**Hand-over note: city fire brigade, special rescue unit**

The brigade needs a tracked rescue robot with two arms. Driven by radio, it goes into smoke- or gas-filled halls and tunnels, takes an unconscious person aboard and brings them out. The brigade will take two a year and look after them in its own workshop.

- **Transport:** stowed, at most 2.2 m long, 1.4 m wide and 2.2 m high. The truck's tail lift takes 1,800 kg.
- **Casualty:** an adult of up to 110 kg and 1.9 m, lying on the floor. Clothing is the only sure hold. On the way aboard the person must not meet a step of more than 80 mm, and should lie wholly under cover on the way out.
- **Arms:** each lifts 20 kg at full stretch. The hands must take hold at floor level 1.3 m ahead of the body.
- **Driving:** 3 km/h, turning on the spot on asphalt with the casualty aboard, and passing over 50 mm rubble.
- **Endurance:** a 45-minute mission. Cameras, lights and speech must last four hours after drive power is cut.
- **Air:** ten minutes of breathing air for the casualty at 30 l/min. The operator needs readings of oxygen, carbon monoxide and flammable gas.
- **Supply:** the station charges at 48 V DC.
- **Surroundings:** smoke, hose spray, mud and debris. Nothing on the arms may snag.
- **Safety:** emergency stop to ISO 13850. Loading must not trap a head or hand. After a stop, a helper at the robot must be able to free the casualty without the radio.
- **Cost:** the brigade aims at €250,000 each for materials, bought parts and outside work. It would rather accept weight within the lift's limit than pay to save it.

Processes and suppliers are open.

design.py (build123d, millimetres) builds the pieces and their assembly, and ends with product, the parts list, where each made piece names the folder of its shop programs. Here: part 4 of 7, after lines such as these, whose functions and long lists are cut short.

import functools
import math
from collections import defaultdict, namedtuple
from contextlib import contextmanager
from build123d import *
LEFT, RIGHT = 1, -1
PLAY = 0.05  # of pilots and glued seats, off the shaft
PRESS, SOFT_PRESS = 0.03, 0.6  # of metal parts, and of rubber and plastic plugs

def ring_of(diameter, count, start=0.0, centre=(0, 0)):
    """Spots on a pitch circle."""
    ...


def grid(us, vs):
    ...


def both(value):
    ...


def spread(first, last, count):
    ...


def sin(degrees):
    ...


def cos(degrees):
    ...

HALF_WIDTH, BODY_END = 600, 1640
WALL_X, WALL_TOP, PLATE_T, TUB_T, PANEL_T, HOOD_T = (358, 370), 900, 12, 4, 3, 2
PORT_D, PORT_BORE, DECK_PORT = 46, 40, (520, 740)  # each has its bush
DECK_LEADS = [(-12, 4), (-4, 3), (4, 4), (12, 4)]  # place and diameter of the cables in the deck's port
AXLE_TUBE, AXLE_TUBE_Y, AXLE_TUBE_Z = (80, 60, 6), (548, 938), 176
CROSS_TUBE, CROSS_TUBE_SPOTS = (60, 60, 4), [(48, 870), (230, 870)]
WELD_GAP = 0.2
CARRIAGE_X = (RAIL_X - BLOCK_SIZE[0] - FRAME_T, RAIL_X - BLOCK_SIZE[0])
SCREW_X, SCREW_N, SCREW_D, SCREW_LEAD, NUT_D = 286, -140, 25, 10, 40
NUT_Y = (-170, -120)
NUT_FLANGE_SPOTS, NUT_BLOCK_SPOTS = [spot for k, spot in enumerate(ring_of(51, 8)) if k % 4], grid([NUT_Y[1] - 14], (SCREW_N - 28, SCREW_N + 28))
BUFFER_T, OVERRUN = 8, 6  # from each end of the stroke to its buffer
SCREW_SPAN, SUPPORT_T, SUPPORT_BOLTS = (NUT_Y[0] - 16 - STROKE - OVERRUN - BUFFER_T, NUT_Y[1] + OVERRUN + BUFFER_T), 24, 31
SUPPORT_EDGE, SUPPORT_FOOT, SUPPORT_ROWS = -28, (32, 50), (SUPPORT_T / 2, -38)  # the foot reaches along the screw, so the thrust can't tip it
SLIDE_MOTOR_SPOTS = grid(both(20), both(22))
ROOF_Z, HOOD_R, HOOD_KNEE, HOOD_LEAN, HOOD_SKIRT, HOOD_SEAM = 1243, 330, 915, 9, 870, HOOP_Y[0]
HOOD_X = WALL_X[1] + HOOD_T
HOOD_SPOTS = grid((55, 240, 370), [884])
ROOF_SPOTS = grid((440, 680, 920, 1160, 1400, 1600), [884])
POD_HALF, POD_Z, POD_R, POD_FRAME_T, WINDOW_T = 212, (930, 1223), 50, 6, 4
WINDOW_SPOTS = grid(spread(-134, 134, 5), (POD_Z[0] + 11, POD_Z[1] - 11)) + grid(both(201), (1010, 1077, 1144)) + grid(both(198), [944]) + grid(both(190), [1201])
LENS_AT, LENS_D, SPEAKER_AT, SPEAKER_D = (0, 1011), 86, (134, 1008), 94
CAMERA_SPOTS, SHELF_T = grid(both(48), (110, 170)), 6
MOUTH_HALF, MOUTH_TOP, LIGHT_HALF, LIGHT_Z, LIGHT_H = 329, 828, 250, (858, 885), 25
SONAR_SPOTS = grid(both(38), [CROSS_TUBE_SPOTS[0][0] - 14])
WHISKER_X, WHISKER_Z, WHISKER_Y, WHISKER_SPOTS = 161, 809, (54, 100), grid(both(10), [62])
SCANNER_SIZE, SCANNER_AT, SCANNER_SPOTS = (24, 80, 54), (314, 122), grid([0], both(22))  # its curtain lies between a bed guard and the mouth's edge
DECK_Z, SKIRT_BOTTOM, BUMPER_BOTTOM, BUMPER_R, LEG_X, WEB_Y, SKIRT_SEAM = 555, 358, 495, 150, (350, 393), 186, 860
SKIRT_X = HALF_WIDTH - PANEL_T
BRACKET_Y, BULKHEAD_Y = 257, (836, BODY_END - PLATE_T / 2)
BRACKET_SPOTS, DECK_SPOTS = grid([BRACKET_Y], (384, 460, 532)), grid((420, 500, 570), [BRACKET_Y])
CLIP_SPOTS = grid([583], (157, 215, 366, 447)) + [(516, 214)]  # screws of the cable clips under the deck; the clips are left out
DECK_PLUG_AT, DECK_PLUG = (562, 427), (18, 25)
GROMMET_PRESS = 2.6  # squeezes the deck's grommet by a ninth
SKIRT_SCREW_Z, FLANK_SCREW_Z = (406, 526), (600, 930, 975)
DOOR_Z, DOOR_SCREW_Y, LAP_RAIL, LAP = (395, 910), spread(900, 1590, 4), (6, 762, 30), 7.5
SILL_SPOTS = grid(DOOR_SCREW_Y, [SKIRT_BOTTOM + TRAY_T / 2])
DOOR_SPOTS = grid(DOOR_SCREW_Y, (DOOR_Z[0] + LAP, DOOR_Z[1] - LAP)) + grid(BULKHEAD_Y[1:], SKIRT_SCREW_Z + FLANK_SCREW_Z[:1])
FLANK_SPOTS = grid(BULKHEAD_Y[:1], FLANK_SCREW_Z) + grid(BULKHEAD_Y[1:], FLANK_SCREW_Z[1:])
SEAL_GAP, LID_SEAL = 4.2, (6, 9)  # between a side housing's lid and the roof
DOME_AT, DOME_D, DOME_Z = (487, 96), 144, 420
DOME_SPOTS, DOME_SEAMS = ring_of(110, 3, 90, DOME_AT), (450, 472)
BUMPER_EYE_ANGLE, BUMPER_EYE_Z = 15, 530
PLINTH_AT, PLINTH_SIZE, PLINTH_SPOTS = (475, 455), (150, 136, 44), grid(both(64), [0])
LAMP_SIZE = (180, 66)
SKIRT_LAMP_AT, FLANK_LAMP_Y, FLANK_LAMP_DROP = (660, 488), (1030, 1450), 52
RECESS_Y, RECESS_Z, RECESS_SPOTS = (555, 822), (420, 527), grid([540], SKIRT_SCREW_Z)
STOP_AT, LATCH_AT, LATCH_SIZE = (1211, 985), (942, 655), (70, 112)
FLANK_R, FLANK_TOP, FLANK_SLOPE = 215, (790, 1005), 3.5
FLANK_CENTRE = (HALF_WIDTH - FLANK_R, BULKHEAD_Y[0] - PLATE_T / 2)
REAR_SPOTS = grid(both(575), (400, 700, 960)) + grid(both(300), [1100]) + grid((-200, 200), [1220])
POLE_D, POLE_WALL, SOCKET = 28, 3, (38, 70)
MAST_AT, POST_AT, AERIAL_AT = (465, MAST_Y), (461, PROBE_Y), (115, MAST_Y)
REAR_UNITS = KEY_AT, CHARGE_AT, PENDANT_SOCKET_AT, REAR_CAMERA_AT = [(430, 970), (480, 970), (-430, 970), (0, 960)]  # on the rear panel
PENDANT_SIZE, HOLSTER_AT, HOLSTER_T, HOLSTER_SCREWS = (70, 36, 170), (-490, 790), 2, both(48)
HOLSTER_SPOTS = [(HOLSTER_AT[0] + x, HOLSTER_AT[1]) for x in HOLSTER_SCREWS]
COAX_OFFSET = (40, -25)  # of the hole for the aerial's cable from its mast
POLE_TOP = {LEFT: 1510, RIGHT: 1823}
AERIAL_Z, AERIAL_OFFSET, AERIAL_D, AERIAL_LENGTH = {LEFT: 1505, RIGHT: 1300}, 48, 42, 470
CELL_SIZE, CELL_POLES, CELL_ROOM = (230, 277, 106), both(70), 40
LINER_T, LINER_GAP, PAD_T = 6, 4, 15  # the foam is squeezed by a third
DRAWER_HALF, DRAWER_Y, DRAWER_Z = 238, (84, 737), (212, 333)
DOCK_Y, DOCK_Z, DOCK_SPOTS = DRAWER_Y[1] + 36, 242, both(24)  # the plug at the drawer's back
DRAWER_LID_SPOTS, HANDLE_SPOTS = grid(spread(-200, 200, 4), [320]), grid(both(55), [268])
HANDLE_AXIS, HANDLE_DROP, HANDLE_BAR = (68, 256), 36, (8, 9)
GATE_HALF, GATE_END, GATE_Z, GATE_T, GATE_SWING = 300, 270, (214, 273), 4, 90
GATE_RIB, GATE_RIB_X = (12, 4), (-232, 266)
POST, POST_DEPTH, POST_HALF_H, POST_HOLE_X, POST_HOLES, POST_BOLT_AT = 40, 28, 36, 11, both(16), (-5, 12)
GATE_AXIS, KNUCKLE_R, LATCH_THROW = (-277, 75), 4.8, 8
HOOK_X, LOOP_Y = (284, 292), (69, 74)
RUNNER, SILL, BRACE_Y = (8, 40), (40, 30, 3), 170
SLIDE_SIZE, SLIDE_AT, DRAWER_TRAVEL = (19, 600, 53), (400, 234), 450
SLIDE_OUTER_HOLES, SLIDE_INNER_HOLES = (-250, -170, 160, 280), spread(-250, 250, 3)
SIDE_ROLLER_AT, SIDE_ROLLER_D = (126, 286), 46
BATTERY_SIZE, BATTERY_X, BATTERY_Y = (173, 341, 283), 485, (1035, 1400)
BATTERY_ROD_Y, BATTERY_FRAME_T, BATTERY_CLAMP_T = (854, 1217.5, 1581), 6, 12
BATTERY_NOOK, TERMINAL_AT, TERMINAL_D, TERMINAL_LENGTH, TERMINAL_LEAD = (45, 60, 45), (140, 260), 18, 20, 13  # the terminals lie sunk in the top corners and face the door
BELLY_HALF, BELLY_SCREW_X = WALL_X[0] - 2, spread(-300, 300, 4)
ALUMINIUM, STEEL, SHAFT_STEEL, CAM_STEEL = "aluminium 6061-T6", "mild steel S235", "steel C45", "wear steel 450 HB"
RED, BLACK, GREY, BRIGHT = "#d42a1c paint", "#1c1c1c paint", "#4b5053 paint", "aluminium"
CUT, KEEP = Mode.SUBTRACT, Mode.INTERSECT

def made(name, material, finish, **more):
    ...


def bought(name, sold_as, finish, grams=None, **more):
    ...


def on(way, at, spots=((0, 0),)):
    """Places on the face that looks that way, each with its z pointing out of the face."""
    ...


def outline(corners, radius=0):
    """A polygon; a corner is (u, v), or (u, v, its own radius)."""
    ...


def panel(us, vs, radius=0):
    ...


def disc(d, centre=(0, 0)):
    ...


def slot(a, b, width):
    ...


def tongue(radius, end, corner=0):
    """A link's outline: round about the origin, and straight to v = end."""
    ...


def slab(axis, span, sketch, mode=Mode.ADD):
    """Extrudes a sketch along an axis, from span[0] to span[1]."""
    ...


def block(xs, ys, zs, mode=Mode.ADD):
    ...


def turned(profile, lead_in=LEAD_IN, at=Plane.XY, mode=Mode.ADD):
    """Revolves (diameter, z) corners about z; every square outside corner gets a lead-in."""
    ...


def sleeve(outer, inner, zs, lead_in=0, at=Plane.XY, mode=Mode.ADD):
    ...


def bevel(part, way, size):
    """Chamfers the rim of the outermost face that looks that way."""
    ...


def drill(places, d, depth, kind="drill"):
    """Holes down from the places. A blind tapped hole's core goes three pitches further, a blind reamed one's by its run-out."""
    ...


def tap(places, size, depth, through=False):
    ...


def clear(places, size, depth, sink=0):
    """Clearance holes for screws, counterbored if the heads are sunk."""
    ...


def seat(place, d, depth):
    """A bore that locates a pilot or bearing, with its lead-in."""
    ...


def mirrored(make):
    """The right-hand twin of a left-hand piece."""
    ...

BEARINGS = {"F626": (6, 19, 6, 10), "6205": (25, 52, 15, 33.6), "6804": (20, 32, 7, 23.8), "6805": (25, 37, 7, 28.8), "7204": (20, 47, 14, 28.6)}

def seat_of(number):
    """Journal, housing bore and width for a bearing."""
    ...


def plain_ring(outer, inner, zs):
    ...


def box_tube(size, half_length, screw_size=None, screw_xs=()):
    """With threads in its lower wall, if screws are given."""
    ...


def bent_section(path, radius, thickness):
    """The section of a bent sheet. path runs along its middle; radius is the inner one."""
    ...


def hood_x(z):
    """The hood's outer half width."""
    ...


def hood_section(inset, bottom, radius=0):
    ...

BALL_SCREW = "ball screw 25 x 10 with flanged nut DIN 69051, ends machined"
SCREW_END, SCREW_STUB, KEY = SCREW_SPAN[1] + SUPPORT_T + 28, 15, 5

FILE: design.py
@bought("Key", "parallel key DIN 6885 A 5 x 5 x 20", "steel", 4, material="steel")
def make_key():
    with BuildPart() as part:
        slab("y", (SCREW_STUB / 2 - 3, SCREW_STUB / 2 - 3 + KEY), slot((0, 6.5), (0, 21.5), KEY))
    return part.part


@bought("Ball screw", BALL_SCREW, "steel", 4900, material="steel")
def make_ball_screw():
    """Along z, which is the rail's y."""
    bore, _, width, _ = BEARINGS["7204"]
    front, rear = SCREW_SPAN
    with BuildPart() as part:
        turned([(0, front - width), (bore, front - width), (bore, front), (SCREW_D, front), (SCREW_D, rear), (bore, rear), (bore, rear + width + 2), (SCREW_STUB, rear + width + 2), (SCREW_STUB, SCREW_END), (0, SCREW_END)])
        with Locations((0, 0, SCREW_SPAN[1] + SUPPORT_T)):
            add(make_key(), mode=CUT)
    return part.part


@bought("Ball nut", BALL_SCREW, "steel", 420, material="steel")
def make_ball_nut():
    with BuildPart() as part:
        slab("z", (NUT_Y[0] - 10, NUT_Y[0]), disc(62) & panel(both(24), both(31)))
        sleeve(NUT_D - PLAY, 0, NUT_Y)
        sleeve(SCREW_D + 0.1, 0, (NUT_Y[0] - 10, NUT_Y[1]), mode=CUT)
        clear(on("-z", NUT_Y[0] - 10, NUT_FLANGE_SPOTS), 6, 10)
    return part.part


@made("Nut block", ALUMINIUM, BRIGHT)
def make_nut_block():
    half = CARRIAGE_X[0] - SCREW_X
    with BuildPart() as part:
        block((SCREW_X - half, SCREW_X + half), NUT_Y, (SCREW_N - 37, SCREW_N + 37))
        seat(on("-y", NUT_Y[0], [(SCREW_X, SCREW_N)])[0], NUT_D, NUT_Y[1] - NUT_Y[0])
        tap(on("-y", NUT_Y[0], [(SCREW_X + u, SCREW_N + v) for u, v in NUT_FLANGE_SPOTS]), 6, 14)
        clear(on("-x", SCREW_X - half, NUT_BLOCK_SPOTS), 8, 2 * half, sink=12)
    return part.part


def support_bolts():
    """Two long ones through the bearing's plate and two short ones through the foot: face, sink, length and spots."""
    return [(x, sink, length, grid(both(SUPPORT_BOLTS), [row])) for x, sink, length, row in zip((SUPPORT_EDGE, WALL_X[0] - SCREW_X - SUPPORT_FOOT[0]), (21, 8), (90, 35), SUPPORT_ROWS)]


@made("Screw support", ALUMINIUM, BRIGHT)
def make_screw_support():
    """z = 0 is the face toward the ball screw's shoulder."""
    (_, outside, width), wall = seat_of("7204"), WALL_X[0] - SCREW_X
    with BuildPart() as part:
        block((SUPPORT_EDGE, wall), both(40), (0, SUPPORT_T))
        block((wall - SUPPORT_FOOT[0], wall), both(40), (-SUPPORT_FOOT[1], 0))
        seat(on("-z", 0)[0], outside, width)
        slab("z", (0, SUPPORT_T), disc(38), CUT)
        for x, sink, _, spots in support_bolts():
            clear(on("-x", x, spots), 8, wall - x, sink)
        tap(on("+z", SUPPORT_T, SLIDE_MOTOR_SPOTS), 4, 7)
    return part.part


@bought("Screw buffer", "polyurethane buffer ring 56 x 36 x 8", "#d8c070 rubber", 14, material="rubber")
def make_screw_buffer():
    """Catches the ball nut if it runs past its limit switch."""
    return plain_ring(56, 36, (-BUFFER_T, 0))


SLIDE_MOTOR = "servo gearmotor 48 V 400 W, 3000 rpm, 5:1, hollow output, multi-turn absolute encoder, spring-applied brake with hand release"


@bought("Slide motor case", SLIDE_MOTOR, "dark grey paint", 2900, material="steel")
def make_slide_motor_case():
    with BuildPart() as part:
        slab("z", (0, 8), panel(both(30), both(30), 5))
        turned([(0, 8), (52, 8), (52, 165), (0, 165)], 1)
        sleeve(30.1, 0, (0, 34), mode=CUT)
        clear(on("+z", 8, SLIDE_MOTOR_SPOTS), 4, 8)
    return part.part


@bought("Slide motor hub", SLIDE_MOTOR, "steel", 150, material="steel")
def make_slide_motor_hub():
    with BuildPart() as part:
        sleeve(30, SCREW_STUB + 0.02, (0, 33.9))
        block(both(KEY / 2 + 0.01), (0, SCREW_STUB / 2 + 2.3), (0, 33.9), CUT)
    return part.part


# ---------------------------------------------------------------- battery drawer

RUNNER_Z = AXLE_TUBE_Z + AXLE_TUBE[1] / 2
RUNNER_X = DRAWER_HALF + SLIDE_SIZE[0]
POST_Z, GATE_FACE = RUNNER_Z + POST_HALF_H, DRAWER_Y[0] - GATE_T


def slide_spots(holes):
    return [(SLIDE_AT[0] + y, SLIDE_AT[1]) for y in holes]


def post_spots(x):
    return grid([x], [POST_Z + z for z in POST_HOLES])


GATE_SCREW_X, POST_BOLT_X = (GATE_HALF - POST / 2 + x for x in (POST_HOLE_X, POST_BOLT_AT[0]))


@made("Drawer runner", STEEL, GREY)
def make_drawer_runner():
    thickness, height = RUNNER
    with BuildPart() as part:
        block(both(thickness / 2), (DRAWER_Y[0] + POST_DEPTH, DOCK_Y + 24), (RUNNER_Z, RUNNER_Z + height))
        clear(on("+x", thickness / 2, slide_spots(SLIDE_OUTER_HOLES)), 6, thickness)
    return part.part


@made("Drawer brace", STEEL, GREY)
def make_drawer_brace():
    """Carries the runners' front ends from side plate to side plate."""
    return box_tube(SILL, WALL_X[0], 5, BELLY_SCREW_X).part


DRAWER_SLIDE = "telescopic ball slide 53 x 19 x 600, 200 kg a pair, with an out-stop that a lever releases"
SLIDE_SPLIT, SLIDE_LUG = 10.7, 10  # where its two members meet, and its stop


@bought("Drawer slide outer", DRAWER_SLIDE, "zinc steel", 1500, material="steel")
def make_drawer_slide_outer():
    """x = 0 lies on the drawer's side; its balls are left out"""
    width, length, height = SLIDE_SIZE
    way = (-length / 2, length / 2 - 5)
    with BuildPart() as part:
        block((2, width), both(length / 2), both(height / 2))
        block((0, SLIDE_SPLIT + 0.1), way, both(17.2), CUT)
        block((4.8, 9.2), way, both(21.2), CUT)
        block((7.2, SLIDE_SPLIT + 0.1), (way[0], way[0] + SLIDE_LUG), (7.2, 12.8))
        tap(on("+x", width, grid(SLIDE_OUTER_HOLES, [0])), 6, width - SLIDE_SPLIT, through=True)
    return part.part


@bought("Drawer slide inner", DRAWER_SLIDE, "zinc steel", 1000, material="steel")
def make_drawer_slide_inner():
    way = (-SLIDE_SIZE[1] / 2, SLIDE_SIZE[1] / 2 - 5)
    with BuildPart() as part:
        block((0, SLIDE_SPLIT - 0.1), way, both(17))
        block((5, 9), way, both(21))
        block((7, SLIDE_SPLIT), (way[0], way[0] + SLIDE_LUG + DRAWER_TRAVEL), (7, 13), CUT)
        tap(on("-x", 0, grid(SLIDE_INNER_HOLES, [0])), 6, SLIDE_SPLIT - 0.1, through=True)
    return part.part


@made("Drawer sill", STEEL, GREY)
def make_drawer_sill():
    with BuildPart() as part:
        add(box_tube(SILL, GATE_HALF).part)
        clear(on("+z", SILL[1] / 2, grid(both(POST_BOLT_X), [0])), 8, SILL[1])
    return part.part


@made("Gate post", STEEL, GREY)
def make_gate_post():
    with BuildPart() as part:
        block(both(POST / 2), (0, POST_DEPTH), both(POST_HALF_H))
        tap(on("-y", 0, grid([POST_HOLE_X], POST_HOLES)), 6, 14)
        clear(on("+z", POST_HALF_H, [POST_BOLT_AT]), 8, 2 * POST_HALF_H)
    return part.part


SIDE_ROLLER = "guide roller 46 mm on a weld-on bracket"


@bought("Side roller bracket", SIDE_ROLLER, GREY, 130, material="steel")
def make_side_roller_bracket():
    y, z = SIDE_ROLLER_AT
    with BuildPart() as part:
        slab("x", (-GATE_HALF, 10 - GATE_HALF), panel((DRAWER_Y[0] + POST_DEPTH, y + 14), (z - 36, z + 14)))
        turned([(0, 0), (12, 0), (12, 16.4), (18, 16.4), (18, 19), (0, 19)], 0, Plane(on("-x", -GATE_HALF, [SIDE_ROLLER_AT])[0]))
    return part.part


@bought("Side roller", SIDE_ROLLER, "white plastic", 35)
def make_side_roller():
    with BuildPart() as part:
        sleeve(SIDE_ROLLER_D, 12.1, (0.2, 16.2), 1.5, Plane(on("-x", -GATE_HALF, [SIDE_ROLLER_AT])[0]))
    return part.part


@made("Drawer gate", STEEL, GREY)
def make_drawer_gate():
    low, top = GATE_Z
    with BuildPart() as part:
        slab("y", (GATE_FACE, DRAWER_Y[0]), outline([(-GATE_END, low), (GATE_END, low), (GATE_END, top), (98, top), (72, 246), (-72, 246), (-98, top), (-GATE_END, top)], 4))
    return part.part


@made("Gate rib", STEEL, GREY)
def make_gate_rib():
    depth, thickness = GATE_RIB
    with BuildPart() as part:
        block(GATE_RIB_X, (GATE_FACE - depth, GATE_FACE), (GATE_Z[0], GATE_Z[0] + thickness))
    return part.part


GATE_HINGE = "steel hinge 56 mm with a stop at 90 degrees, one leaf to weld on"


@bought("Hinge post leaf", GATE_HINGE, GREY, 70, material="steel")
def make_hinge_post_leaf():
    """Hinge, latch and keeper have their z = 0 at the middle of the posts."""
    x, y = GATE_AXIS
    with BuildPart() as part:
        block((-GATE_HALF, x), (GATE_FACE, DRAWER_Y[0]), both(28))
        for zs in ((-28, -14), (14, 28)):
            slab("z", zs, Pos(x, y) * tongue(KNUCKLE_R, GATE_FACE - y + 1) - panel((x, x + 10), (y + KNUCKLE_R, DRAWER_Y[0])))
        slab("z", both(14), disc(5, GATE_AXIS))
        block((x - 9, x - 5), (y - 12, GATE_FACE), both(8))
        clear(on("-y", GATE_FACE, grid([-GATE_SCREW_X], POST_HOLES)), 6, GATE_T)
    return part.part


@bought("Hinge gate leaf", GATE_HINGE, GREY, 85, material="steel")
def make_hinge_gate_leaf():
    x, y = GATE_AXIS
    with BuildPart() as part:
        block((x + 8, x + 42), (y + 1, GATE_FACE), both(28))
        block((x, x + 8), (y + 1, y + KNUCKLE_R - 0.5), both(13.7))
        slab("z", both(13.7), disc(2 * KNUCKLE_R, GATE_AXIS))
        block((x + 3, x + 12), (y - 5, y + 1), both(8))
        slab("z", both(14), disc(5.1, GATE_AXIS), CUT)
    return part.part


TOGGLE = "over-centre toggle latch 150 mm, to weld on"
TOGGLE_RAIL = (196, 244)


@bought("Toggle latch", TOGGLE, GREY, 110, material="steel")
def make_toggle_latch():
    near, far = LOOP_Y
    with BuildPart() as part:
        slab("y", (far + 1.5, GATE_FACE), panel((150, 262), both(16), 3))
        block(TOGGLE_RAIL, (near - 0.1, far + 1.5), both(5))
        block(TOGGLE_RAIL, (near - 3, near - 0.1), both(9))
    return part.part


@bought("Toggle lever", TOGGLE, GREY, 90, material="steel")
def make_toggle_lever():
    near, far = LOOP_Y
    with BuildPart() as part:
        slab("y", LOOP_Y, panel((180, HOOK_X[1] + 5), both(22), 8) - panel((254, HOOK_X[1]), both(17), 4))
        slab("y", (near, far + 1.4), outline([(140, -12, 8), (180, -17), (254, -17), (254, 17), (180, 17), (140, 12, 8)]))
        block((TOGGLE_RAIL[0] - LATCH_THROW, TOGGLE_RAIL[1]), (near, GATE_FACE), both(5.1), CUT)
        slab("y", (near, GATE_FACE), disc(10, (152, 0)), CUT)
    return part.part


@bought("Latch keeper", "hook for a toggle latch, to screw on", GREY, 45, material="steel")
def make_latch_keeper():
    with BuildPart() as part:
        slab("y", (GATE_FACE, DRAWER_Y[0]), panel((GATE_END + LATCH_THROW, GATE_HALF), both(26), 3))
        block(HOOK_X, (LOOP_Y[0] - 5, GATE_FACE), both(7))
        block((HOOK_X[1], HOOK_X[1] + 4), (LOOP_Y[0] - 5, LOOP_Y[0] - 0.5), both(7))
        clear(on("-y", GATE_FACE, grid([GATE_SCREW_X], POST_HOLES)), 6, GATE_T)
    return part.part


def drawer_walls(inset):
    return DRAWER_Y[0] + inset, DRAWER_Y[1] - inset


@made("Drawer tub", STEEL, "#59626a paint")
def make_drawer_tub():
    (front, back), floor = drawer_walls(TUB_T / 2), DRAWER_Z[0] + TUB_T / 2
    with BuildPart() as part:
        slab("x", both(DRAWER_HALF - TUB_T), bent_section([(front, DRAWER_Z[1] - 3), (front, floor), (back, floor), (back, DRAWER_Z[1] - 3)], TUB_T, TUB_T))
        for way, y in zip(("-y", "+y"), DRAWER_Y):
            tap(on(way, y, DRAWER_LID_SPOTS), 4, TUB_T, through=True)
        tap(on("-y", DRAWER_Y[0], HANDLE_SPOTS) + on("+y", DRAWER_Y[1], grid(DOCK_SPOTS, [DOCK_Z])), 4, TUB_T, through=True)
        drill(on("+y", DRAWER_Y[1], [(0, DOCK_Z)]), 25, TUB_T)  # for the plug
    return part.part


@made("Drawer side", STEEL, "#59626a paint")
def make_drawer_side():
    with BuildPart() as part:
        slab("x", both(TUB_T / 2), panel(DRAWER_Y, DRAWER_Z, 2 * TUB_T))
        clear(on("+x", TUB_T / 2, slide_spots(SLIDE_INNER_HOLES)), 6, TUB_T)
    return part.part


@made("Drawer stop", STEEL, "#59626a paint")
def make_drawer_stop():
    """Keeps the room behind a row of batteries free for their terminals."""
    with BuildPart() as part:
        block(both(200), (0, CELL_ROOM), (0, 10))
    return part.part


@bought("Drawer plug", "blind-mate plug, two poles, 48 V 50 A, with a 30 A fuse", "dark grey plastic", 70)
def make_drawer_plug():
    """z = 0 lies on the drawer's back."""
    with BuildPart() as part:
        slab("z", (0, 4), panel(both(DOCK_SPOTS[1] + 7), both(17), 5))
        turned([(0, -24), (24, -24), (24, 4), (28, 4), (28, 18), (24, 18), (20.4, 15), (20.4, 4), (0, 4)], 0)
        clear(on("+z", 4, grid(DOCK_SPOTS, [0])), 4, 4)
    return part.part


@bought("Drawer socket", "blind-mate socket, two poles, 48 V 50 A, floating", "dark grey plastic", 60)
def make_drawer_socket():
    with BuildPart() as part:
        slab("y", (DOCK_Y - 6, DOCK_Y), panel(both(POST / 2), (DOCK_Z - 25, DOCK_Z + 25), 4))
        turned([(0, 6), (20, 6), (20, 28), (16, 31), (0, 31)], 0, Plane(on("-y", DOCK_Y, [(0, DOCK_Z)])[0]))
        clear(on("-y", DOCK_Y - 6, post_spots(0)), 6, 6)
    return part.part


@made("Drawer lid", STEEL, "#59626a paint")
def make_drawer_lid():
    (front, back), top = drawer_walls(-HOOD_T / 2), DRAWER_Z[1] + HOOD_T / 2
    with BuildPart() as part:
        slab("x", both(DRAWER_HALF), bent_section([(front, top - 26), (front, top), (back, top), (back, top - 26)], HOOD_T, HOOD_T))
        for way, y in zip(("-y", "+y"), drawer_walls(-HOOD_T)):
            clear(on(way, y, DRAWER_LID_SPOTS), 4, HOOD_T)
    return part.part


@made("Drawer pad", "foam", "black foam")
def make_drawer_pad():
    with BuildPart() as part:
        slab("z", (DRAWER_Z[1] - PAD_T, DRAWER_Z[1]), panel(both(80), both(110), 10))
    return part.part


@made("Drawer liner", "foam", "black foam")
def make_drawer_liner():
    """Packs the batteries against a wall."""
    with BuildPart() as part:
        slab("y", (0, LINER_T), panel(both(CELL_SIZE[0] - 10), (26, CELL_SIZE[2] - 14)))
    return part.part


HANDLE = "folding pull handle 110 mm, chrome"


@bought("Drawer handle", HANDLE, "chrome", 70, material="steel")
def make_drawer_handle():
    """It hangs down from its axis, which is x."""
    x, (width, depth) = HANDLE_SPOTS[1][0], HANDLE_BAR
    drop = HANDLE_DROP - width / 2
    with BuildPart() as part:
        slab("y", both(depth / 2), bent_section([(-x, -3), (-x, -drop), (x, -drop), (x, -3)], 3, width))
        for middle in both(x):
            slab("x", [middle + u for u in both(width / 2)], disc(depth - 0.6))
            slab("x", [middle + u for u in both(width / 2)], disc(4.1), CUT)
    return part.part


@bought("Handle foot", HANDLE, "chrome", 20, material="steel")
def make_handle_foot():
    (y, z), (width, depth), screw_z = HANDLE_AXIS, HANDLE_BAR, HANDLE_SPOTS[0][1]
    with BuildPart() as part:
        block(both(width), (y - 7, DRAWER_Y[0]), (z - 6, z + 6.5))
        block(both(width), (DRAWER_Y[0] - 4, DRAWER_Y[0]), (z, screw_z + 7))
        block(both(width / 2 + 0.2), (y - 7, y + depth / 2), (z - 6, z + depth / 2), CUT)
        slab("x", both(width), disc(4, HANDLE_AXIS))
        clear(on("-y", DRAWER_Y[0] - 4, [(0, screw_z)]), 4, 4)
    return part.part


@bought("Control battery", "sealed lead-acid battery 12 V 55 Ah, front terminals, 277 x 106 x 230", "dark grey plastic", 17000)
def make_control_battery():
    with BuildPart() as part:
        block(both(CELL_SIZE[0] / 2), both(CELL_SIZE[1] / 2), (0, CELL_SIZE[2]))
        chamfer(part.edges().group_by(Axis.Z)[0], 4)
        with Locations(*on("+y", CELL_SIZE[1] / 2 + 8, grid(CELL_POLES, [CELL_SIZE[2] / 2]))):
            Box(16, 16, 16)  # terminals
    return part.part


# ---------------------------------------------------------------- hood

def hood_profile(inset, bottom):
    return outline([(inset, bottom), (HOOD_SEAM, bottom), (HOOD_SEAM, ROOF_Z - inset), (inset, ROOF_Z - inset, HOOD_R - inset)])


@made("Hood skin", STEEL, RED)
def make_hood_skin():
    centre = (HOOD_R, ROOF_Z - HOOD_R)
    opening = [centre] + [(centre[0] - 2 * HOOD_R * cos(a), centre[1] + 2 * HOOD_R * sin(a)) for a in (7, 45)]
    with BuildPart() as part:
        slab("x", both(HOOD_X), bent_section([(HOOD_T / 2, WALL_TOP + 0.3), (HOOD_T / 2, ROOF_Z - HOOD_T / 2), (HOOD_SEAM, ROOF_Z - HOOD_T / 2)], HOOD_R - HOOD_T, HOOD_T))
        slab("y", (0, HOOD_SEAM), outline(hood_section(0, WALL_TOP)), KEEP)
        slab("x", both(POD_HALF - 24), outline(opening), CUT)  # behind the window
    return part.part


def hood_side_path(top):
    middle = HOOD_T / 2
    return [(HOOD_X - middle, HOOD_SKIRT), (HOOD_X - middle, HOOD_KNEE), (hood_x(top) - middle / cos(HOOD_LEAN), top)]


@made("Hood cheek left", STEEL, RED)
def make_hood_cheek_left():
    with BuildPart() as part:
        slab("y", (PANEL_T, HOOD_SEAM), bent_section(hood_side_path(ROOF_Z), HOOD_T, HOOD_T))
        slab("x", (0, HOOD_X), hood_profile(HOOD_T + WELD_GAP, HOOD_SKIRT), KEEP)
        clear(on("+x", HOOD_X, HOOD_SPOTS), 5, HOOD_T)
    return part.part


@made("Hood cheek right", STEEL, RED)
def make_hood_cheek_right():
    return mirrored(make_hood_cheek_left)


def window_outline(inset, top_radius=POD_R):
    x, (low, top) = POD_HALF - inset, POD_Z
    return outline([(-x, low + inset, 13), (x, low + inset, 13), (x, top - inset, top_radius - inset), (-x, top - inset, top_radius - inset)])


@made("Camera pod", STEEL, "#3a1616 paint")
def make_camera_pod():
    """A strip over top and sides of the window's frame, whose rear edge follows the hood."""
    x, top = POD_HALF - HOOD_T, POD_Z[1] - HOOD_T
    with BuildPart() as room:
        slab("y", (-POD_FRAME_T, HOOD_R), outline([(-x, POD_Z[0] + 16), (x, POD_Z[0] + 16), (x, top, POD_R - HOOD_T), (-x, top, POD_R - HOOD_T)]))
        slab("x", both(HOOD_X), hood_profile(-WELD_GAP, WALL_TOP), CUT)
    walls = [face for face in room.faces() if abs(face.normal_at().Y) < 1e-6 and face.normal_at().Z > -0.5]
    with BuildPart() as part:
        add([Solid.thicken(face, HOOD_T) for face in walls])
    return part.part

@made("Window frame", STEEL, BLACK)
def make_window_frame():
    with BuildPart() as part:
        slab("y", (-POD_FRAME_T, 0), window_outline(HOOD_T + WELD_GAP))
        slab("y", (-POD_FRAME_T, 0), window_outline(22), CUT)
        tap(on("-y", -POD_FRAME_T, WINDOW_SPOTS), 4, POD_FRAME_T, through=True)
    return part.part


WINDOW_Y = -POD_FRAME_T - WINDOW_T
SPEAKER_SPOTS = ring_of(SPEAKER_D - 10, 4, 45, SPEAKER_AT)


@made("Window", "PC", "#2a0f12 plastic")
def make_window():
    with BuildPart() as part:
        slab("y", (WINDOW_Y, -POD_FRAME_T), window_outline(0))
        slab("y", (WINDOW_Y, 0), disc(LENS_D + 1, LENS_AT), CUT)
        slab("y", (WINDOW_Y, 0), disc(SPEAKER_D - 23, SPEAKER_AT), CUT)
        clear(on("-y", WINDOW_Y, WINDOW_SPOTS), 4, WINDOW_T)
        clear(on("-y", WINDOW_Y, SPEAKER_SPOTS), 3, WINDOW_T)
    return part.part


@made("Roof", STEEL, RED)
def make_roof():
    right = hood_side_path(ROOF_Z - HOOD_T / 2)
    with BuildPart() as part:
        slab("y", (HOOD_SEAM + 1, BODY_END), bent_section(right + [(-x, z) for x, z in right[::-1]], 2 * HOOD_T, HOOD_T))
        clear(on("+x", HOOD_X, ROOF_SPOTS) + on("-x", -HOOD_X, ROOF_SPOTS), 5, HOOD_T)
        slab("z", (ROOF_Z - HOOD_T, ROOF_Z), disc(SOCKET[0] + 2, AERIAL_AT), CUT)
    return part.part


def flank_top(y):
    return FLANK_TOP[1] + (y - FLANK_TOP[0]) * sin(FLANK_SLOPE) / cos(FLANK_SLOPE)


@made("Rear panel", STEEL, RED)
def make_rear_panel():
    shoulder = flank_top(BODY_END)
    right = [(HALF_WIDTH, SKIRT_BOTTOM), (HALF_WIDTH, shoulder), (hood_x(shoulder), shoulder), (hood_x(ROOF_Z), ROOF_Z)]
    with BuildPart() as part:
        slab("y", (BODY_END, BODY_END + HOOD_T), outline(right + [(-x, z) for x, z in right[::-1]], 5))
        for z in spread(1080, 1170, 4):
            slab("y", (BODY_END, BODY_END + HOOD_T), slot((-180, z), (180, z), 10), CUT)  # vents
        clear(on("+y", BODY_END + HOOD_T, REAR_SPOTS + HOLSTER_SPOTS), 5, HOOD_T)
        drill(on("+y", BODY_END + HOOD_T, REAR_UNITS), 22.5, HOOD_T)
    return part.part


# ---------------------------------------------------------------- fenders and side housings

def insert_spots(at, size):
    """The two screws of a lamp or latch that is set into a panel."""
    along = size[0] > size[1]
    return [(at[0] + k * along * (size[0] / 2 + 8), at[1] + k * (not along) * (size[1] / 2 + 8)) for k in (-1, 1)]


def insert_opening(at, size, face=HALF_WIDTH):
    slab("x", (face - PANEL_T, face), panel((at[0] - size[0] / 2 - 1, at[0] + size[0] / 2 + 1), (at[1] - size[1] / 2 - 1, at[1] + size[1] / 2 + 1), 5), CUT)
    clear(on("+x", face, insert_spots(at, size)), 4, PANEL_T)


def bumper_eye(side=LEFT):
    centre = Pos(side * (HALF_WIDTH - BUMPER_R), BUMPER_R, BUMPER_EYE_Z)
    return centre * Rot(0, 0, side * BUMPER_EYE_ANGLE) * on("-y", -BUMPER_R)[0]


@made("Skirt left", STEEL, RED)
def make_skirt_left():
    """Skirt, rolled bumper and front leg from one blank."""
    middle = PANEL_T / 2
    with BuildPart() as part:
        slab("z", (SKIRT_BOTTOM, DECK_Z), bent_section([(LEG_X[0], middle), (HALF_WIDTH - middle, middle), (HALF_WIDTH - middle, SKIRT_SEAM)], BUMPER_R - PANEL_T, PANEL_T))
        block((LEG_X[1], HALF_WIDTH), (0, WEB_Y), (SKIRT_BOTTOM, BUMPER_BOTTOM), CUT)
        slab("x", (SKIRT_X, HALF_WIDTH), panel(RECESS_Y, RECESS_Z, 3), CUT)
        clear(on("+x", HALF_WIDTH, BRACKET_SPOTS + RECESS_SPOTS + grid(BULKHEAD_Y[:1], SKIRT_SCREW_Z)), 5, PANEL_T)
        drill([bumper_eye()], 18, PANEL_T + 1)
    return part.part


@made("Skirt right", STEEL, RED)
def make_skirt_right():
    return mirrored(make_skirt_left)


@made("Lamp plate", STEEL, RED)
def make_lamp_plate():
    """The floor of the skirt's recess, bedded in sealant."""
    with BuildPart() as part:
        slab("x", both(PANEL_T / 2), panel((RECESS_Y[0] - 27, RECESS_Y[1] + 7), (RECESS_Z[0] - 24, RECESS_Z[1] + 13), 4))
        insert_opening(SKIRT_LAMP_AT, LAMP_SIZE, PANEL_T / 2)
        tap(on("+x", PANEL_T / 2, RECESS_SPOTS), 5, PANEL_T, through=True)
    return part.part


@made("Fender web left", STEEL, RED)
def make_fender_web_left():
    x, y = LEG_X[1] - PANEL_T / 2, WEB_Y + PANEL_T / 2
    with BuildPart() as part:
        slab("z", (SKIRT_BOTTOM, DECK_Z - PANEL_T), bent_section([(x, PANEL_T), (x, y), (SKIRT_X, y)], PANEL_T, PANEL_T))
        slab("y", (WEB_Y, WEB_Y + PANEL_T), panel((430, 549), (382, 480), 20), CUT)
    return part.part


@made("Fender web right", STEEL, RED)
def make_fender_web_right():
    return mirrored(make_fender_web_left)


@made("Deck", STEEL, RED)
def make_deck():
    """Flat, so the right one is the left one turned over."""
    end = BULKHEAD_Y[0] - PLATE_T / 2 - 0.5
    with BuildPart() as part:
        slab("z", both(PANEL_T / 2), outline([(WALL_X[1] + 0.5, PANEL_T), (SKIRT_X, PANEL_T, BUMPER_R - PANEL_T), (SKIRT_X, end), (WALL_X[1] + 0.5, end)]))
        clear(on("+z", PANEL_T / 2, DECK_SPOTS), 5, PANEL_T)
        clear(on("+z", PANEL_T / 2, DOME_SPOTS), 4, PANEL_T)
        tap(on("+z", PANEL_T / 2, [(PLINTH_AT[0] + u, PLINTH_AT[1] + v) for u, v in PLINTH_SPOTS]), 3, PANEL_T, through=True)
        tap(on("+z", PANEL_T / 2, CLIP_SPOTS), 4, PANEL_T, through=True)
        slab("z", both(PANEL_T / 2), disc(PORT_D, DECK_PORT), CUT)
        slab("z", both(PANEL_T / 2), Pos(*DECK_PLUG_AT) * deck_plug_outline(0), CUT)
    return part.part


@bought("Deck grommet", "sealing grommet for a 46 mm hole and four cables", "black rubber", 18, material="rubber")
def make_deck_grommet():
    """Keeps what the track throws up out of the side housing."""
    plug = PORT_D + GROMMET_PRESS
    with BuildPart() as part:
        turned([(0, 2), (plug + 6, 2), (plug + 6, 0), (plug, 0), (plug, -5), (PORT_D - 1, -8), (0, -8)], 0)
        for x, d in DECK_LEADS:
            drill(on("+z", 2, [(x, 0)]), d + 0.1, 10)
    return part.part


def deck_plug_outline(grow):
    return panel(*[both(size / 2 + grow) for size in DECK_PLUG], 2 + grow)


@bought("Deck plug", "blanking plug for an opening of 18 x 25", "black rubber", 3, material="rubber")
def make_deck_plug():
    with BuildPart() as part:
        slab("z", (-PANEL_T - 2, 0), deck_plug_outline(SOFT_PRESS / 2))
        slab("z", (0, 1.5), deck_plug_outline(1.5))
    return part.part


@made("Deck cover", "PA12", RED)
def make_deck_cover():
    width, length, height = PLINTH_SIZE
    with BuildPart() as part:
        slab("z", (0, height), panel(both(width / 2), both(length / 2), 6))
        bevel(part, "+z", 3)
        slab("z", (0, height - 4), panel(both(width / 2 - 19), both(length / 2 - 4), 4), CUT)
        clear(on("+z", height, PLINTH_SPOTS), 3, height, sink=height - 4)
    return part.part


@made("Battery door", STEEL, RED)
def make_battery_door():
    """It uncovers the batteries, the tray of electrics over them and, on the right, the air cylinder's filling valve."""
    with BuildPart() as part:
        slab("x", both(PANEL_T / 2), panel((SKIRT_SEAM + 1.5, BODY_END), DOOR_Z, 2))
        insert_opening(LATCH_AT, LATCH_SIZE, PANEL_T / 2)
        clear(on("+x", PANEL_T / 2, DOOR_SPOTS), 5, PANEL_T)
    return part.part


@made("Door sill", STEEL, RED)
def make_door_sill():
    """Comes off too when a battery is drawn out."""
    with BuildPart() as part:
        slab("x", both(PANEL_T / 2), panel((SKIRT_SEAM + 1.5, BODY_END), (SKIRT_BOTTOM - 3, DOOR_Z[0] - 1), 2))
        clear(on("+x", PANEL_T / 2, SILL_SPOTS), 5, PANEL_T)
    return part.part


@made("Lap rail", STEEL, RED)
def make_lap_rail():
    """Closes the door's upper or lower seam from behind and takes its screws."""
    thickness, length, height = LAP_RAIL
    with BuildPart() as part:
        block(both(thickness / 2), both(length / 2), both(height / 2))
        tap(on("+x", thickness / 2, [(y - sum(DOOR_SCREW_Y) / 4, LAP) for y in DOOR_SCREW_Y]), 5, thickness, through=True)
    return part.part


def flank_lamps():
    return [(y, flank_top(y) - FLANK_LAMP_DROP) for y in FLANK_LAMP_Y]


FLANK_LAMP_SIZE = (170, 40)
LID = Pos(0, *FLANK_TOP) * Rot(FLANK_SLOPE, 0, 0) * Pos(0, -FLANK_TOP[0], -PANEL_T)  # z = 0 is the lid's underside


@made("Flank left", STEEL, RED)
def make_flank_left():
    middle, front = PANEL_T / 2, FLANK_CENTRE[1] - FLANK_R
    under = [(y, flank_top(y) - PANEL_T / cos(FLANK_SLOPE) - WELD_GAP) for y in (BODY_END, front)]
    with BuildPart() as part:
        slab("z", (DECK_Z, ROOF_Z), bent_section([(WALL_X[0], front + middle), (HALF_WIDTH - middle, front + middle), (HALF_WIDTH - middle, BODY_END)], FLANK_R - PANEL_T, PANEL_T))
        slab("x", (0, HALF_WIDTH), outline([(front, DECK_Z), (BODY_END, DECK_Z)] + under), KEEP)
        slab("y", (front, front + PANEL_T), outline(hood_section(-1, DECK_Z)), CUT)
        for at in flank_lamps():
            insert_opening(at, FLANK_LAMP_SIZE)
        slab("x", (SKIRT_X, HALF_WIDTH), outline([(SKIRT_SEAM, DECK_Z), (BODY_END, DECK_Z), (BODY_END, DOOR_Z[1] + 1), (SKIRT_SEAM, DOOR_Z[1] + 1, 3)]), CUT)
        drill(on("+x", HALF_WIDTH, [STOP_AT]), 22.5, PANEL_T)
        clear(on("+x", HALF_WIDTH, FLANK_SPOTS), 5, PANEL_T)
    return part.part


@made("Flank right", STEEL, RED)
def make_flank_right():
    return mirrored(make_flank_left)


def on_lid(y):
    return FLANK_TOP[0] + (y - FLANK_TOP[0]) / cos(FLANK_SLOPE)


COAX_AT, GROMMET_D = (MAST_AT[0] + COAX_OFFSET[0], on_lid(MAST_AT[1] + COAX_OFFSET[1]) - PANEL_T / 2 * sin(FLANK_SLOPE)), 14


@bought("Grommet", "cable grommet 14 x 3, bore 6", "black rubber", 1, material="rubber")
def make_grommet():
    with BuildPart() as part:
        turned([(6, -3), (GROMMET_D - 1, -3), (GROMMET_D + 2, 0), (GROMMET_D + SOFT_PRESS, 0), (GROMMET_D + SOFT_PRESS, PANEL_T), (GROMMET_D + 5, PANEL_T), (GROMMET_D + 2, PANEL_T + 2), (6, PANEL_T + 2)], 0)
    return part.part


def lid_edge(y):
    """A point of a lid's edge along the roof."""
    return hood_x(flank_top(y) - PANEL_T) + SEAL_GAP, on_lid(y)


SEAL_ENDS = [lid_edge(y) for y in (FLANK_CENTRE[1] - FLANK_R + PANEL_T + 2, BODY_END - 1)]


@bought("Lid seal", "edge seal, EPDM, 6 x 9 with a lip, 1020 long", "black rubber", 60, material="rubber")
def make_lid_seal():
    """Squeezed between a lid and the roof, whose rain it turns outward over the lid."""
    width, height = LID_SEAL
    with BuildPart() as part:
        slab("y", both(math.dist(*SEAL_ENDS) / 2), outline([(0, -3), (0, PANEL_T), (5, PANEL_T), (0, height - 3), (-width, height - 3), (-width, -3)]))
    return part.part


def flank_lid(sockets):
    front, rear = lid_edge(FLANK_CENTRE[1] - FLANK_R), lid_edge(BODY_END - 0.5)
    with BuildPart() as part:
        slab("z", (0, PANEL_T), outline([front, (HALF_WIDTH, front[1], FLANK_R), (HALF_WIDTH, rear[1]), rear]))
        slab("z", (0, PANEL_T), disc(GROMMET_D, COAX_AT), CUT)
        for x, y in sockets:
            slab("z", (0, PANEL_T), disc(SOCKET[0] + 2, (x, on_lid(y) - PANEL_T / 2 * sin(FLANK_SLOPE))), CUT)
    return part.part


@made("Flank lid left", STEEL, "#24221f paint")
def make_flank_lid_left():
    return flank_lid([MAST_AT])


@made("Flank lid right", STEEL, "#24221f paint")
def make_flank_lid_right():
    with BuildPart() as part:
        add(mirror(flank_lid([MAST_AT, POST_AT]), Plane.YZ, mode=Mode.PRIVATE))
    return part.part


# ---------------------------------------------------------------- masts

SOCKET_UP = 30  # how far a socket stands above its panel


@made("Mast socket", STEEL, "#c8c8c8 paint")
def make_mast_socket():
    d, length = SOCKET
    with BuildPart() as part:
        turned([(POLE_D + 0.2, 0), (d, 0), (d, -length), (POLE_D - 8, -length), (POLE_D - 8, 5 - length), (POLE_D + 0.2, 5 - length)])
        tap(on("+y", d / 2, [(0, -12)]), 5, 6, through=True)
    return part.part


def socket_collar(slope):
    """Closes the gap round a socket against rain, drawn as it lies on its panel."""
    with BuildPart() as part:
        turned([(0, 0), (SOCKET[0] + 16, 0), (SOCKET[0] + 16, 2), (SOCKET[0] + 4, 6), (0, 6)], 0, Plane(Rot(slope, 0, 0)))
        slab("z", both(10), disc(SOCKET[0] - SOFT_PRESS), CUT)
    return part.part


@bought("Roof collar", "pipe collar 38 mm, EPDM", "#c8c8c8 rubber", 7, material="rubber")
def make_roof_collar():
    return socket_collar(0)


@bought("Lid collar", "pipe collar 38 mm for sloping sheet, EPDM", "#c8c8c8 rubber", 7, material="rubber")
def make_lid_collar():
    return socket_collar(FLANK_SLOPE)


def socket_floor(y):
    return flank_top(y) + SOCKET_UP - SOCKET[1] + 5


def pole(length):
    with BuildPart() as part:
        sleeve(POLE_D, POLE_D - 2 * POLE_WALL, (0, length))
    return part.part


@made("Short pole", "stainless steel 304", "stainless steel")
def make_short_pole():
    return pole(round(POLE_TOP[LEFT] - socket_floor(MAST_AT[1])))


@made("Long pole", "stainless steel 304", "stainless steel")
def make_long_pole():
    return pole(round(POLE_TOP[RIGHT] - socket_floor(MAST_AT[1])))


@bought("Pole cap", "domed tube plug 28 mm", "white plastic", 5, material="rubber")
def make_pole_cap():
    with BuildPart() as part:
        turned([(0, -12), (POLE_D - 2 * POLE_WALL + SOFT_PRESS, -12), (POLE_D - 2 * POLE_WALL + SOFT_PRESS, 0), (POLE_D + 4, 0), (POLE_D + 4, 6), (POLE_D - 10, 12), (0, 12)], 0)
    return part.part


CLAMP_H = 60


@made("Aerial clamp", ALUMINIUM, BRIGHT)
def make_aerial_clamp():
    spots = [(0, 0), (AERIAL_OFFSET, 0)]
    with BuildPart() as part:
        slab("z", (-CLAMP_H, 0), panel((-24, AERIAL_OFFSET + 26), both(22), 6))
        for spot in spots:
            slab("z", (-CLAMP_H, 0), disc(POLE_D + 0.2, spot), CUT)
        tap(on("+y", 22, [(u, -CLAMP_H / 2) for u, _ in spots]), 5, 9, through=True)
    return part.part


@bought("Aerial", "omnidirectional aerial 2.4 GHz, glass laminate, 470 mm", "black plastic", 550)
def make_aerial():
    with BuildPart() as part:
        turned([(0, -CLAMP_H), (POLE_D, -CLAMP_H), (POLE_D, 0), (AERIAL_D, 0), (AERIAL_D, AERIAL_LENGTH - 9), (8, AERIAL_LENGTH), (0, AERIAL_LENGTH)], 0)
    return part.part


@bought("Gas probe", "gas detector probe, oxygen, carbon monoxide and flammables, 24 V", "stainless steel", 900, material="steel")
def make_gas_probe():
    with BuildPart() as part:
        turned([(0, -CLAMP_H), (POLE_D, -CLAMP_H), (POLE_D, 0), (36, 0), (36, 332), (0, 332)], 2)
    return part.part


RADIO_Z, RADIO_CLAMPS = 1188, both(84)


@bought("Radio", "outdoor wireless bridge 24 V 12 W with pole clamps", "white plastic", 1600)
def make_radio():
    with BuildPart() as part:
        slab("y", (22, 48), panel(both(70), both(62), 12))
        block(both(48), (16, 22), both(96))
        for z in RADIO_CLAMPS:
            block(both(48), (-24, 16), (z - 9, z + 9))
        sleeve(POLE_D + 0.2, 0, both(100), mode=CUT)
        tap(on("-y", -24, grid([0], RADIO_CLAMPS)), 5, 11, through=True)
    return part.part


# ---------------------------------------------------------------- cameras, lamps and switches

@bought("Front camera", "day and infrared zoom camera, 24 V 8 W, on its foot", "black plastic", 1400)
def make_front_camera():
    shelf, (_, z) = WALL_TOP + SHELF_T, LENS_AT
    with BuildPart() as part:
        block(both(58), (98, 182), (shelf, shelf + 5))
        block(both(20), (115, 165), (shelf + 5, z - 38))
        slab("y", (40, 190), panel(both(38), (z - 38, z + 38), 8))
        turned([(0, -40), (70, -40), (70, -5), (LENS_D, -5), (LENS_D, 16), (LENS_D - 16, 16), (LENS_D - 26, 8), (46, 8), (46, 13), (34, 13), (30, 6), (0, 9)], 0, Plane(on("-y", 0, [LENS_AT])[0]))
        clear(on("+z", shelf + 5, CAMERA_SPOTS), 5, 5)
    return part.part


@bought("Loudspeaker", "waterproof intercom loudspeaker 94 mm, 8 ohm 10 W", "white plastic", 260)
def make_loudspeaker():
    with BuildPart() as part:
        turned([(0, -36), (45, -36), (SPEAKER_D - 24, -12), (SPEAKER_D - 24, 0), (SPEAKER_D, 0), (SPEAKER_D, 4), (SPEAKER_D - 20, 4), (SPEAKER_D - 26, 7), (0, 8)], 0)
        slab("z", (6, 10), panel(both(20), both(5.5), 2))
        clear(on("+z", 4, ring_of(SPEAKER_D - 10, 4, 45)), 3, 4)
    return part.part


LIGHT_DEPTH = 13


@bought("Light strip", "LED light bar 500 mm, 24 V 18 W", "white plastic", 240)
def make_light_strip():
    with BuildPart() as part:
        block(both(LIGHT_HALF), both(LIGHT_H / 2), (0, LIGHT_DEPTH))
        bevel(part, "+z", 1.5)
        clear(on("+z", LIGHT_DEPTH, grid(both(LIGHT_HALF - 12), [0])), 4, LIGHT_DEPTH, sink=9)
    return part.part


@bought("Tunnel camera", "tunnel camera with microphone and infrared lamps, 24 V 3 W", "black plastic", 120)
def make_tunnel_camera():
    y, top = SONAR_SPOTS[0][1], CROSS_TUBE_SPOTS[0][1] - CROSS_TUBE[1] / 2
    with BuildPart() as part:
        block(both(46), (y - 24, y + 12), (top - 34, top))
        drill(on("-y", y - 24, grid((-18, 0, 18), [top - 25])), 9, 3, "flat")
        clear(on("-z", top - 34, SONAR_SPOTS), 4, 34, sink=30)
    return part.part


@bought("Whisker switch", "limit switch with a spring rod, 24 V, two opening contacts", "#c8c8c8 plastic", 110)
def make_whisker_switch():
    """Feels for what stands too high to pass under the header; its rod is drawn stiff"""
    top = CROSS_TUBE_SPOTS[0][1] - CROSS_TUBE[1] / 2
    with BuildPart() as part:
        block(both(16), WHISKER_Y, (WHISKER_Z - 7, top))
        slab("y", (0, WHISKER_Y[0]), disc(6, (0, WHISKER_Z)))
        clear(on("-z", WHISKER_Z - 7, WHISKER_SPOTS), 4, top - WHISKER_Z + 7, sink=top - WHISKER_Z + 3)
    return part.part


@bought("Mouth scanner", "flat safety laser scanner for doors, 24 V 2 W, two safety outputs, can be chained", "black plastic", 140)
def make_mouth_scanner():
    """Its curtain runs out of the mouth beside a bed guard, and sees a hand that lies over the guard 150 ahead of the surround."""
    width, length, height = SCANNER_SIZE
    with BuildPart() as part:
        slab("x", both(width / 2), outline([(-length / 2, 0), (-length / 2, -height, 25), (length / 2, -height, 6), (length / 2, 0)]))
        tap(on("+z", 0, SCANNER_SPOTS), 4, 9)
    return part.part


DOME_CAMERA = "pan and tilt dome camera, 24 V 10 W, with video output"


@bought("Dome camera", DOME_CAMERA, "white plastic", 1100)
def make_dome_camera():
    top = DECK_Z - PANEL_T
    with BuildPart() as part:
        turned([(0, DOME_Z), (DOME_D - 20, DOME_Z), (DOME_D - 6, DOME_Z + 10), (DOME_D, DOME_Z + 28), (DOME_D, top), (0, top)], 0)
        for z in DOME_SEAMS:
            sleeve(DOME_D + 1, DOME_D - 2, (z, z + 1.5), mode=CUT)
        tap(on("+z", top, ring_of(110, 3, 90)), 4, 9)
    return part.part


@bought("Dome", DOME_CAMERA, "#55564e plastic", 90)
def make_dome():
    with BuildPart() as part:
        with Locations((0, 0, DOME_Z)):
            Sphere(56)
        split(bisect_by=Plane.XY.offset(DOME_Z), keep=Keep.BOTTOM)
    return part.part


@bought("Bumper sensor", "ultrasonic parking sensor 18 mm, snap-in, 24 V", "white plastic", 20)
def make_bumper_sensor():
    with BuildPart() as part:
        turned([(0, -12), (17.6, -12), (17.6, -8), (19, -PANEL_T - 0.4), (17.6, -PANEL_T - 0.4), (17.6, 0), (23, 0), (23, 2), (17, 4), (0, 5)], 0)
    return part.part


def panel_insert(size):
    """A unit that is set into a panel from behind; z = 0 is the panel's outer face."""
    spots = insert_spots((0, 0), size)
    with BuildPart() as part:
        slab("z", (-PANEL_T - 12, -PANEL_T), panel(both(max(size[0] / 2 + 3, spots[1][0] + 7)), both(max(size[1] / 2 + 3, spots[1][1] + 7)), 4))
        slab("z", (-PANEL_T, 2), panel(both(size[0] / 2), both(size[1] / 2), 5))
        bevel(part, "+z", 1.5)
        tap(on("+z", -PANEL_T, spots), 4, 8)
    return part.part


@bought("Skirt lamp", "LED work lamp 180 x 66, 24 V 9 W", "#dcdcc8 plastic", 260)
def make_skirt_lamp():
    return panel_insert(LAMP_SIZE)


@bought("Flank lamp", "LED marker lamp 170 x 40, 24 V 3 W", "#dcdcdc plastic", 130)
def make_flank_lamp():
    return panel_insert(FLANK_LAMP_SIZE)


@bought("Flush pull", "recessed pull 70 x 112, stainless", "stainless steel", 180, material="steel")
def make_flush_pull():
    with BuildPart() as part:
        add(panel_insert(LATCH_SIZE))
        slab("z", (-12, 2), panel(both(LATCH_SIZE[0] / 2 - 9), both(LATCH_SIZE[1] / 2 - 9), 6), CUT)
    return part.part


UNIT_DEPTH = 40
UNIT_THREAD = [{"male": True, "d": 22, "pitch": 1.5, "from": [0, 0, 0], "to": [0, 0, -UNIT_DEPTH]}]


def panel_unit(d, height):
    """For a standard 22.5 mm hole."""
    with BuildPart() as part:
        turned([(0, -UNIT_DEPTH), (22, -UNIT_DEPTH), (22, 0), (d, 0), (d, 0.4 * height), (d - 10, 0.85 * height), (0, height)], 0)
    return part.part


@bought("Stop button", "emergency stop button 22 mm, two opening contacts", "#e03018 plastic", 60, threads=UNIT_THREAD)
def make_stop_button():
    return panel_unit(44, 12)


@bought("Key switch", "key switch 22 mm, two closing contacts", "chrome", 70, threads=UNIT_THREAD)
def make_key_switch():
    return panel_unit(30, 8)


@bought("Rear camera", "wide-angle reversing camera for a 22 mm hole, 24 V 2 W", "black plastic", 50, threads=UNIT_THREAD)
def make_rear_camera():
    return panel_unit(30, 10)


@bought("Pendant socket", "panel socket 22 mm, twelve poles, watertight", "black plastic", 40, threads=UNIT_THREAD)
def make_pendant_socket():
    return panel_unit(32, 10)


@bought("Rescue pendant", "hand pendant 24 V with a three-position enabling switch, selectors for arm and joint, a rocker and 4 m of coiled cable", "#e8c020 plastic", 650)
def make_rescue_pendant():
    """A helper takes it forward to the casualty and lifts one joint at a time off him, under power."""
    width, depth, height = PENDANT_SIZE
    with BuildPart() as part:
        slab("z", both(height / 2), panel(both(width / 2), (HOLSTER_T, HOLSTER_T + depth), 8))
        drill(on("+y", HOLSTER_T + depth, grid(both(15), [height / 2 - 22])), 20, 3, "flat")
        slab("y", (HOLSTER_T + depth - 3, HOLSTER_T + depth), slot((-14, height / 2 - 52), (14, height / 2 - 52), 16), CUT)
    return part.part


@bought("Pendant holster", "pocket holster for a pendant of 70 x 36", "black plastic", 80)
def make_pendant_holster():
    (width, depth, height), lip, play = PENDANT_SIZE, 12, 0.5
    with BuildPart() as part:
        block(both(HOLSTER_SCREWS[1] + 8), (0, HOLSTER_T), both(lip))
        block(both(width / 2 + play + HOLSTER_T), (0, depth + play + 2 * HOLSTER_T), (-height / 2 - HOLSTER_T, lip))
        block(both(width / 2 + play), (HOLSTER_T, HOLSTER_T + depth + play), (-height / 2, lip), CUT)
        clear(on("+y", HOLSTER_T, grid(HOLSTER_SCREWS, [0])), 5, HOLSTER_T)
    return part.part


@bought("Charge socket", "charging socket 22 mm with cap, 48 V 20 A", "black plastic", 40, threads=UNIT_THREAD)
def make_charge_socket():
    return panel_unit(32, 10)


@bought("Ring nut", "ring nut M22 x 1.5", "black plastic", 4, threads=[{"male": False, "d": 22, "pitch": 1.5, "from": [0, 0, 0], "to": [0, 0, -8]}])
def make_ring_nut():
    return plain_ring(30, 22, (-8, 0))


# ---------------------------------------------------------------- supply, electrics and air

TERMINAL_X = BATTERY_SIZE[0] / 2 - BATTERY_NOOK[0]


def battery_terminals():
    """Each has its y toward the battery's nearer end, where its cable leaves."""
    y, z = TERMINAL_AT
    return [on("+x", TERMINAL_X, [(end * y, z)])[0] * Rot(0, 0, -90 * end) for end in (-1, 1)]


@bought("Drive battery", "sealed lead-acid battery 12 V 135 Ah, 341 x 173 x 283, sunk side terminals", "dark grey plastic", 42500)
def make_drive_battery():
    width, length, height = BATTERY_SIZE
    with BuildPart() as part:
        slab("z", (0, height), panel(both(width / 2), both(length / 2), 6))
        for end in (-1, 1):
            block((TERMINAL_X, width / 2), sorted((end * length / 2, end * (length / 2 - BATTERY_NOOK[1]))), (height - BATTERY_NOOK[2], height), CUT)
        for place in battery_terminals():
            sleeve(TERMINAL_D, 0, (0, TERMINAL_LENGTH), at=Plane(place))
    return part.part


@bought("Terminal cover", "insulating boot for a battery terminal and a cable of 35 mm2", "black rubber", 15, material="rubber")
def make_terminal_cover():
    bore, outside, top = TERMINAL_D - SOFT_PRESS, TERMINAL_D + 10, TERMINAL_LENGTH + 5
    with BuildPart() as part:
        turned([(bore, 0), (outside, 0), (outside, top), (0, top), (0, TERMINAL_LENGTH + 1), (bore, TERMINAL_LENGTH + 1)], 1.5)
        drill(on("+y", outside / 2, [(0, TERMINAL_LEAD)]), 10.4, outside / 2)
    return part.part


@made("Battery clamp", "phenolic laminate", "#6b4a2a plastic")
def make_battery_clamp():
    """An insulator, so that it can short nothing on its way in or out."""
    with BuildPart() as part:
        block(both(20), (BATTERY_ROD_Y[0] - 11, BATTERY_ROD_Y[-1] + 11), (0, BATTERY_CLAMP_T))
        clear(on("+z", BATTERY_CLAMP_T, grid([0], BATTERY_ROD_Y)), 8, BATTERY_CLAMP_T)
    return part.part


BATTERY_ROD = 318


@bought("Battery rod", f"ROD M8x{BATTERY_ROD}", "zinc steel")
def make_battery_rod():
    return plain_ring(8, 0, (-BATTERY_ROD, 0))


Module = namedtuple("Module", "name sold_as size finish grams spots")
FUSE_BLOCK = Module("Fuse block", "distribution block, 48 V 150 A and 24 V, a fuse for each way, with CAN junction", (120, 30, 40), "black plastic", 240, [(480, 878)])
MODULES = {
    LEFT: [FUSE_BLOCK, Module("Traction drive", "brushless motor drive 48 V, 200 A peak, CAN, safe brake output", (170, 150, 70), "aluminium", 2600, [(476, 1480), (476, 1310)]),
           Module("Contactor", "DC contactor 48 V 300 A, 24 V coil, with precharge resistor", (60, 80, 85), "black plastic", 520, [(430, 1165), (530, 1165)]),
           Module("Brake chopper", "brake chopper 58 V with its resistor, 5 kJ", (150, 80, 60), "aluminium", 1200, [(476, 1075)]),
           Module("Main fuse", "fuse 250 A 80 V in its holder", (120, 40, 40), "black plastic", 180, [(480, 1005)]),
           Module("Isolator", "latching battery relay 48 V 350 A, with a fused 30 A charging tap", (80, 80, 75), "red plastic", 350, [(480, 940)])],
    RIGHT: [FUSE_BLOCK, Module("Controller", "vehicle safety controller 24 V 25 W, three CAN buses, tilt sensor, two-channel safety output", (170, 150, 60), "aluminium", 1500, [(476, 1480)]),
            Module("Video encoder", "six-channel video encoder 24 V 10 W", (150, 90, 40), "black plastic", 450, [(480, 1335)]),
            Module("Conveyor drive", "servo drive 48 V, 20 A peak, CAN, limit inputs, safe direction input, safe brake output", (40, 130, 100), "aluminium", 480, [(411, 1195), (476, 1195), (541, 1195)]),
            Module("Drawer charger", "DC charger 48 V to 48 V, 8 A, for lead-acid batteries, fused", (150, 60, 50), "aluminium", 700, [(476, 1092)]),
            Module("Safety relay", "configurable safety relay 24 V with CAN, six two-channel inputs, safe outputs for contactors, brakes and three drives", (140, 45, 90), "yellow plastic", 380, [(480, 1036)]),
            Module("Converter", "DC converter 48 V to 24 V 350 W, fused", (160, 100, 50), "aluminium", 950, [(476, 950)])],
}


def module_feet(module):
    return grid(both(module.size[0] / 2 + 6), [0])


@functools.cache
def module_piece(name):
    module = next(m for modules in MODULES.values() for m in modules if m.name == name)
    width, length, height = module.size

    @bought(name, module.sold_as, module.finish, module.grams)
    def make_module():
        with BuildPart() as part:
            block(both(width / 2 + 12), both(length / 2), (0, 4))
            slab("z", (4, height), panel(both(width / 2), both(length / 2), 4))
            with Locations(*on("+z", height + 4, grid([0], both(length / 4)))):
                Box(0.6 * width, 12, 8)  # terminals
            clear(on("+z", 4, module_feet(module)), 4, 4)
        return part.part
    return make_module
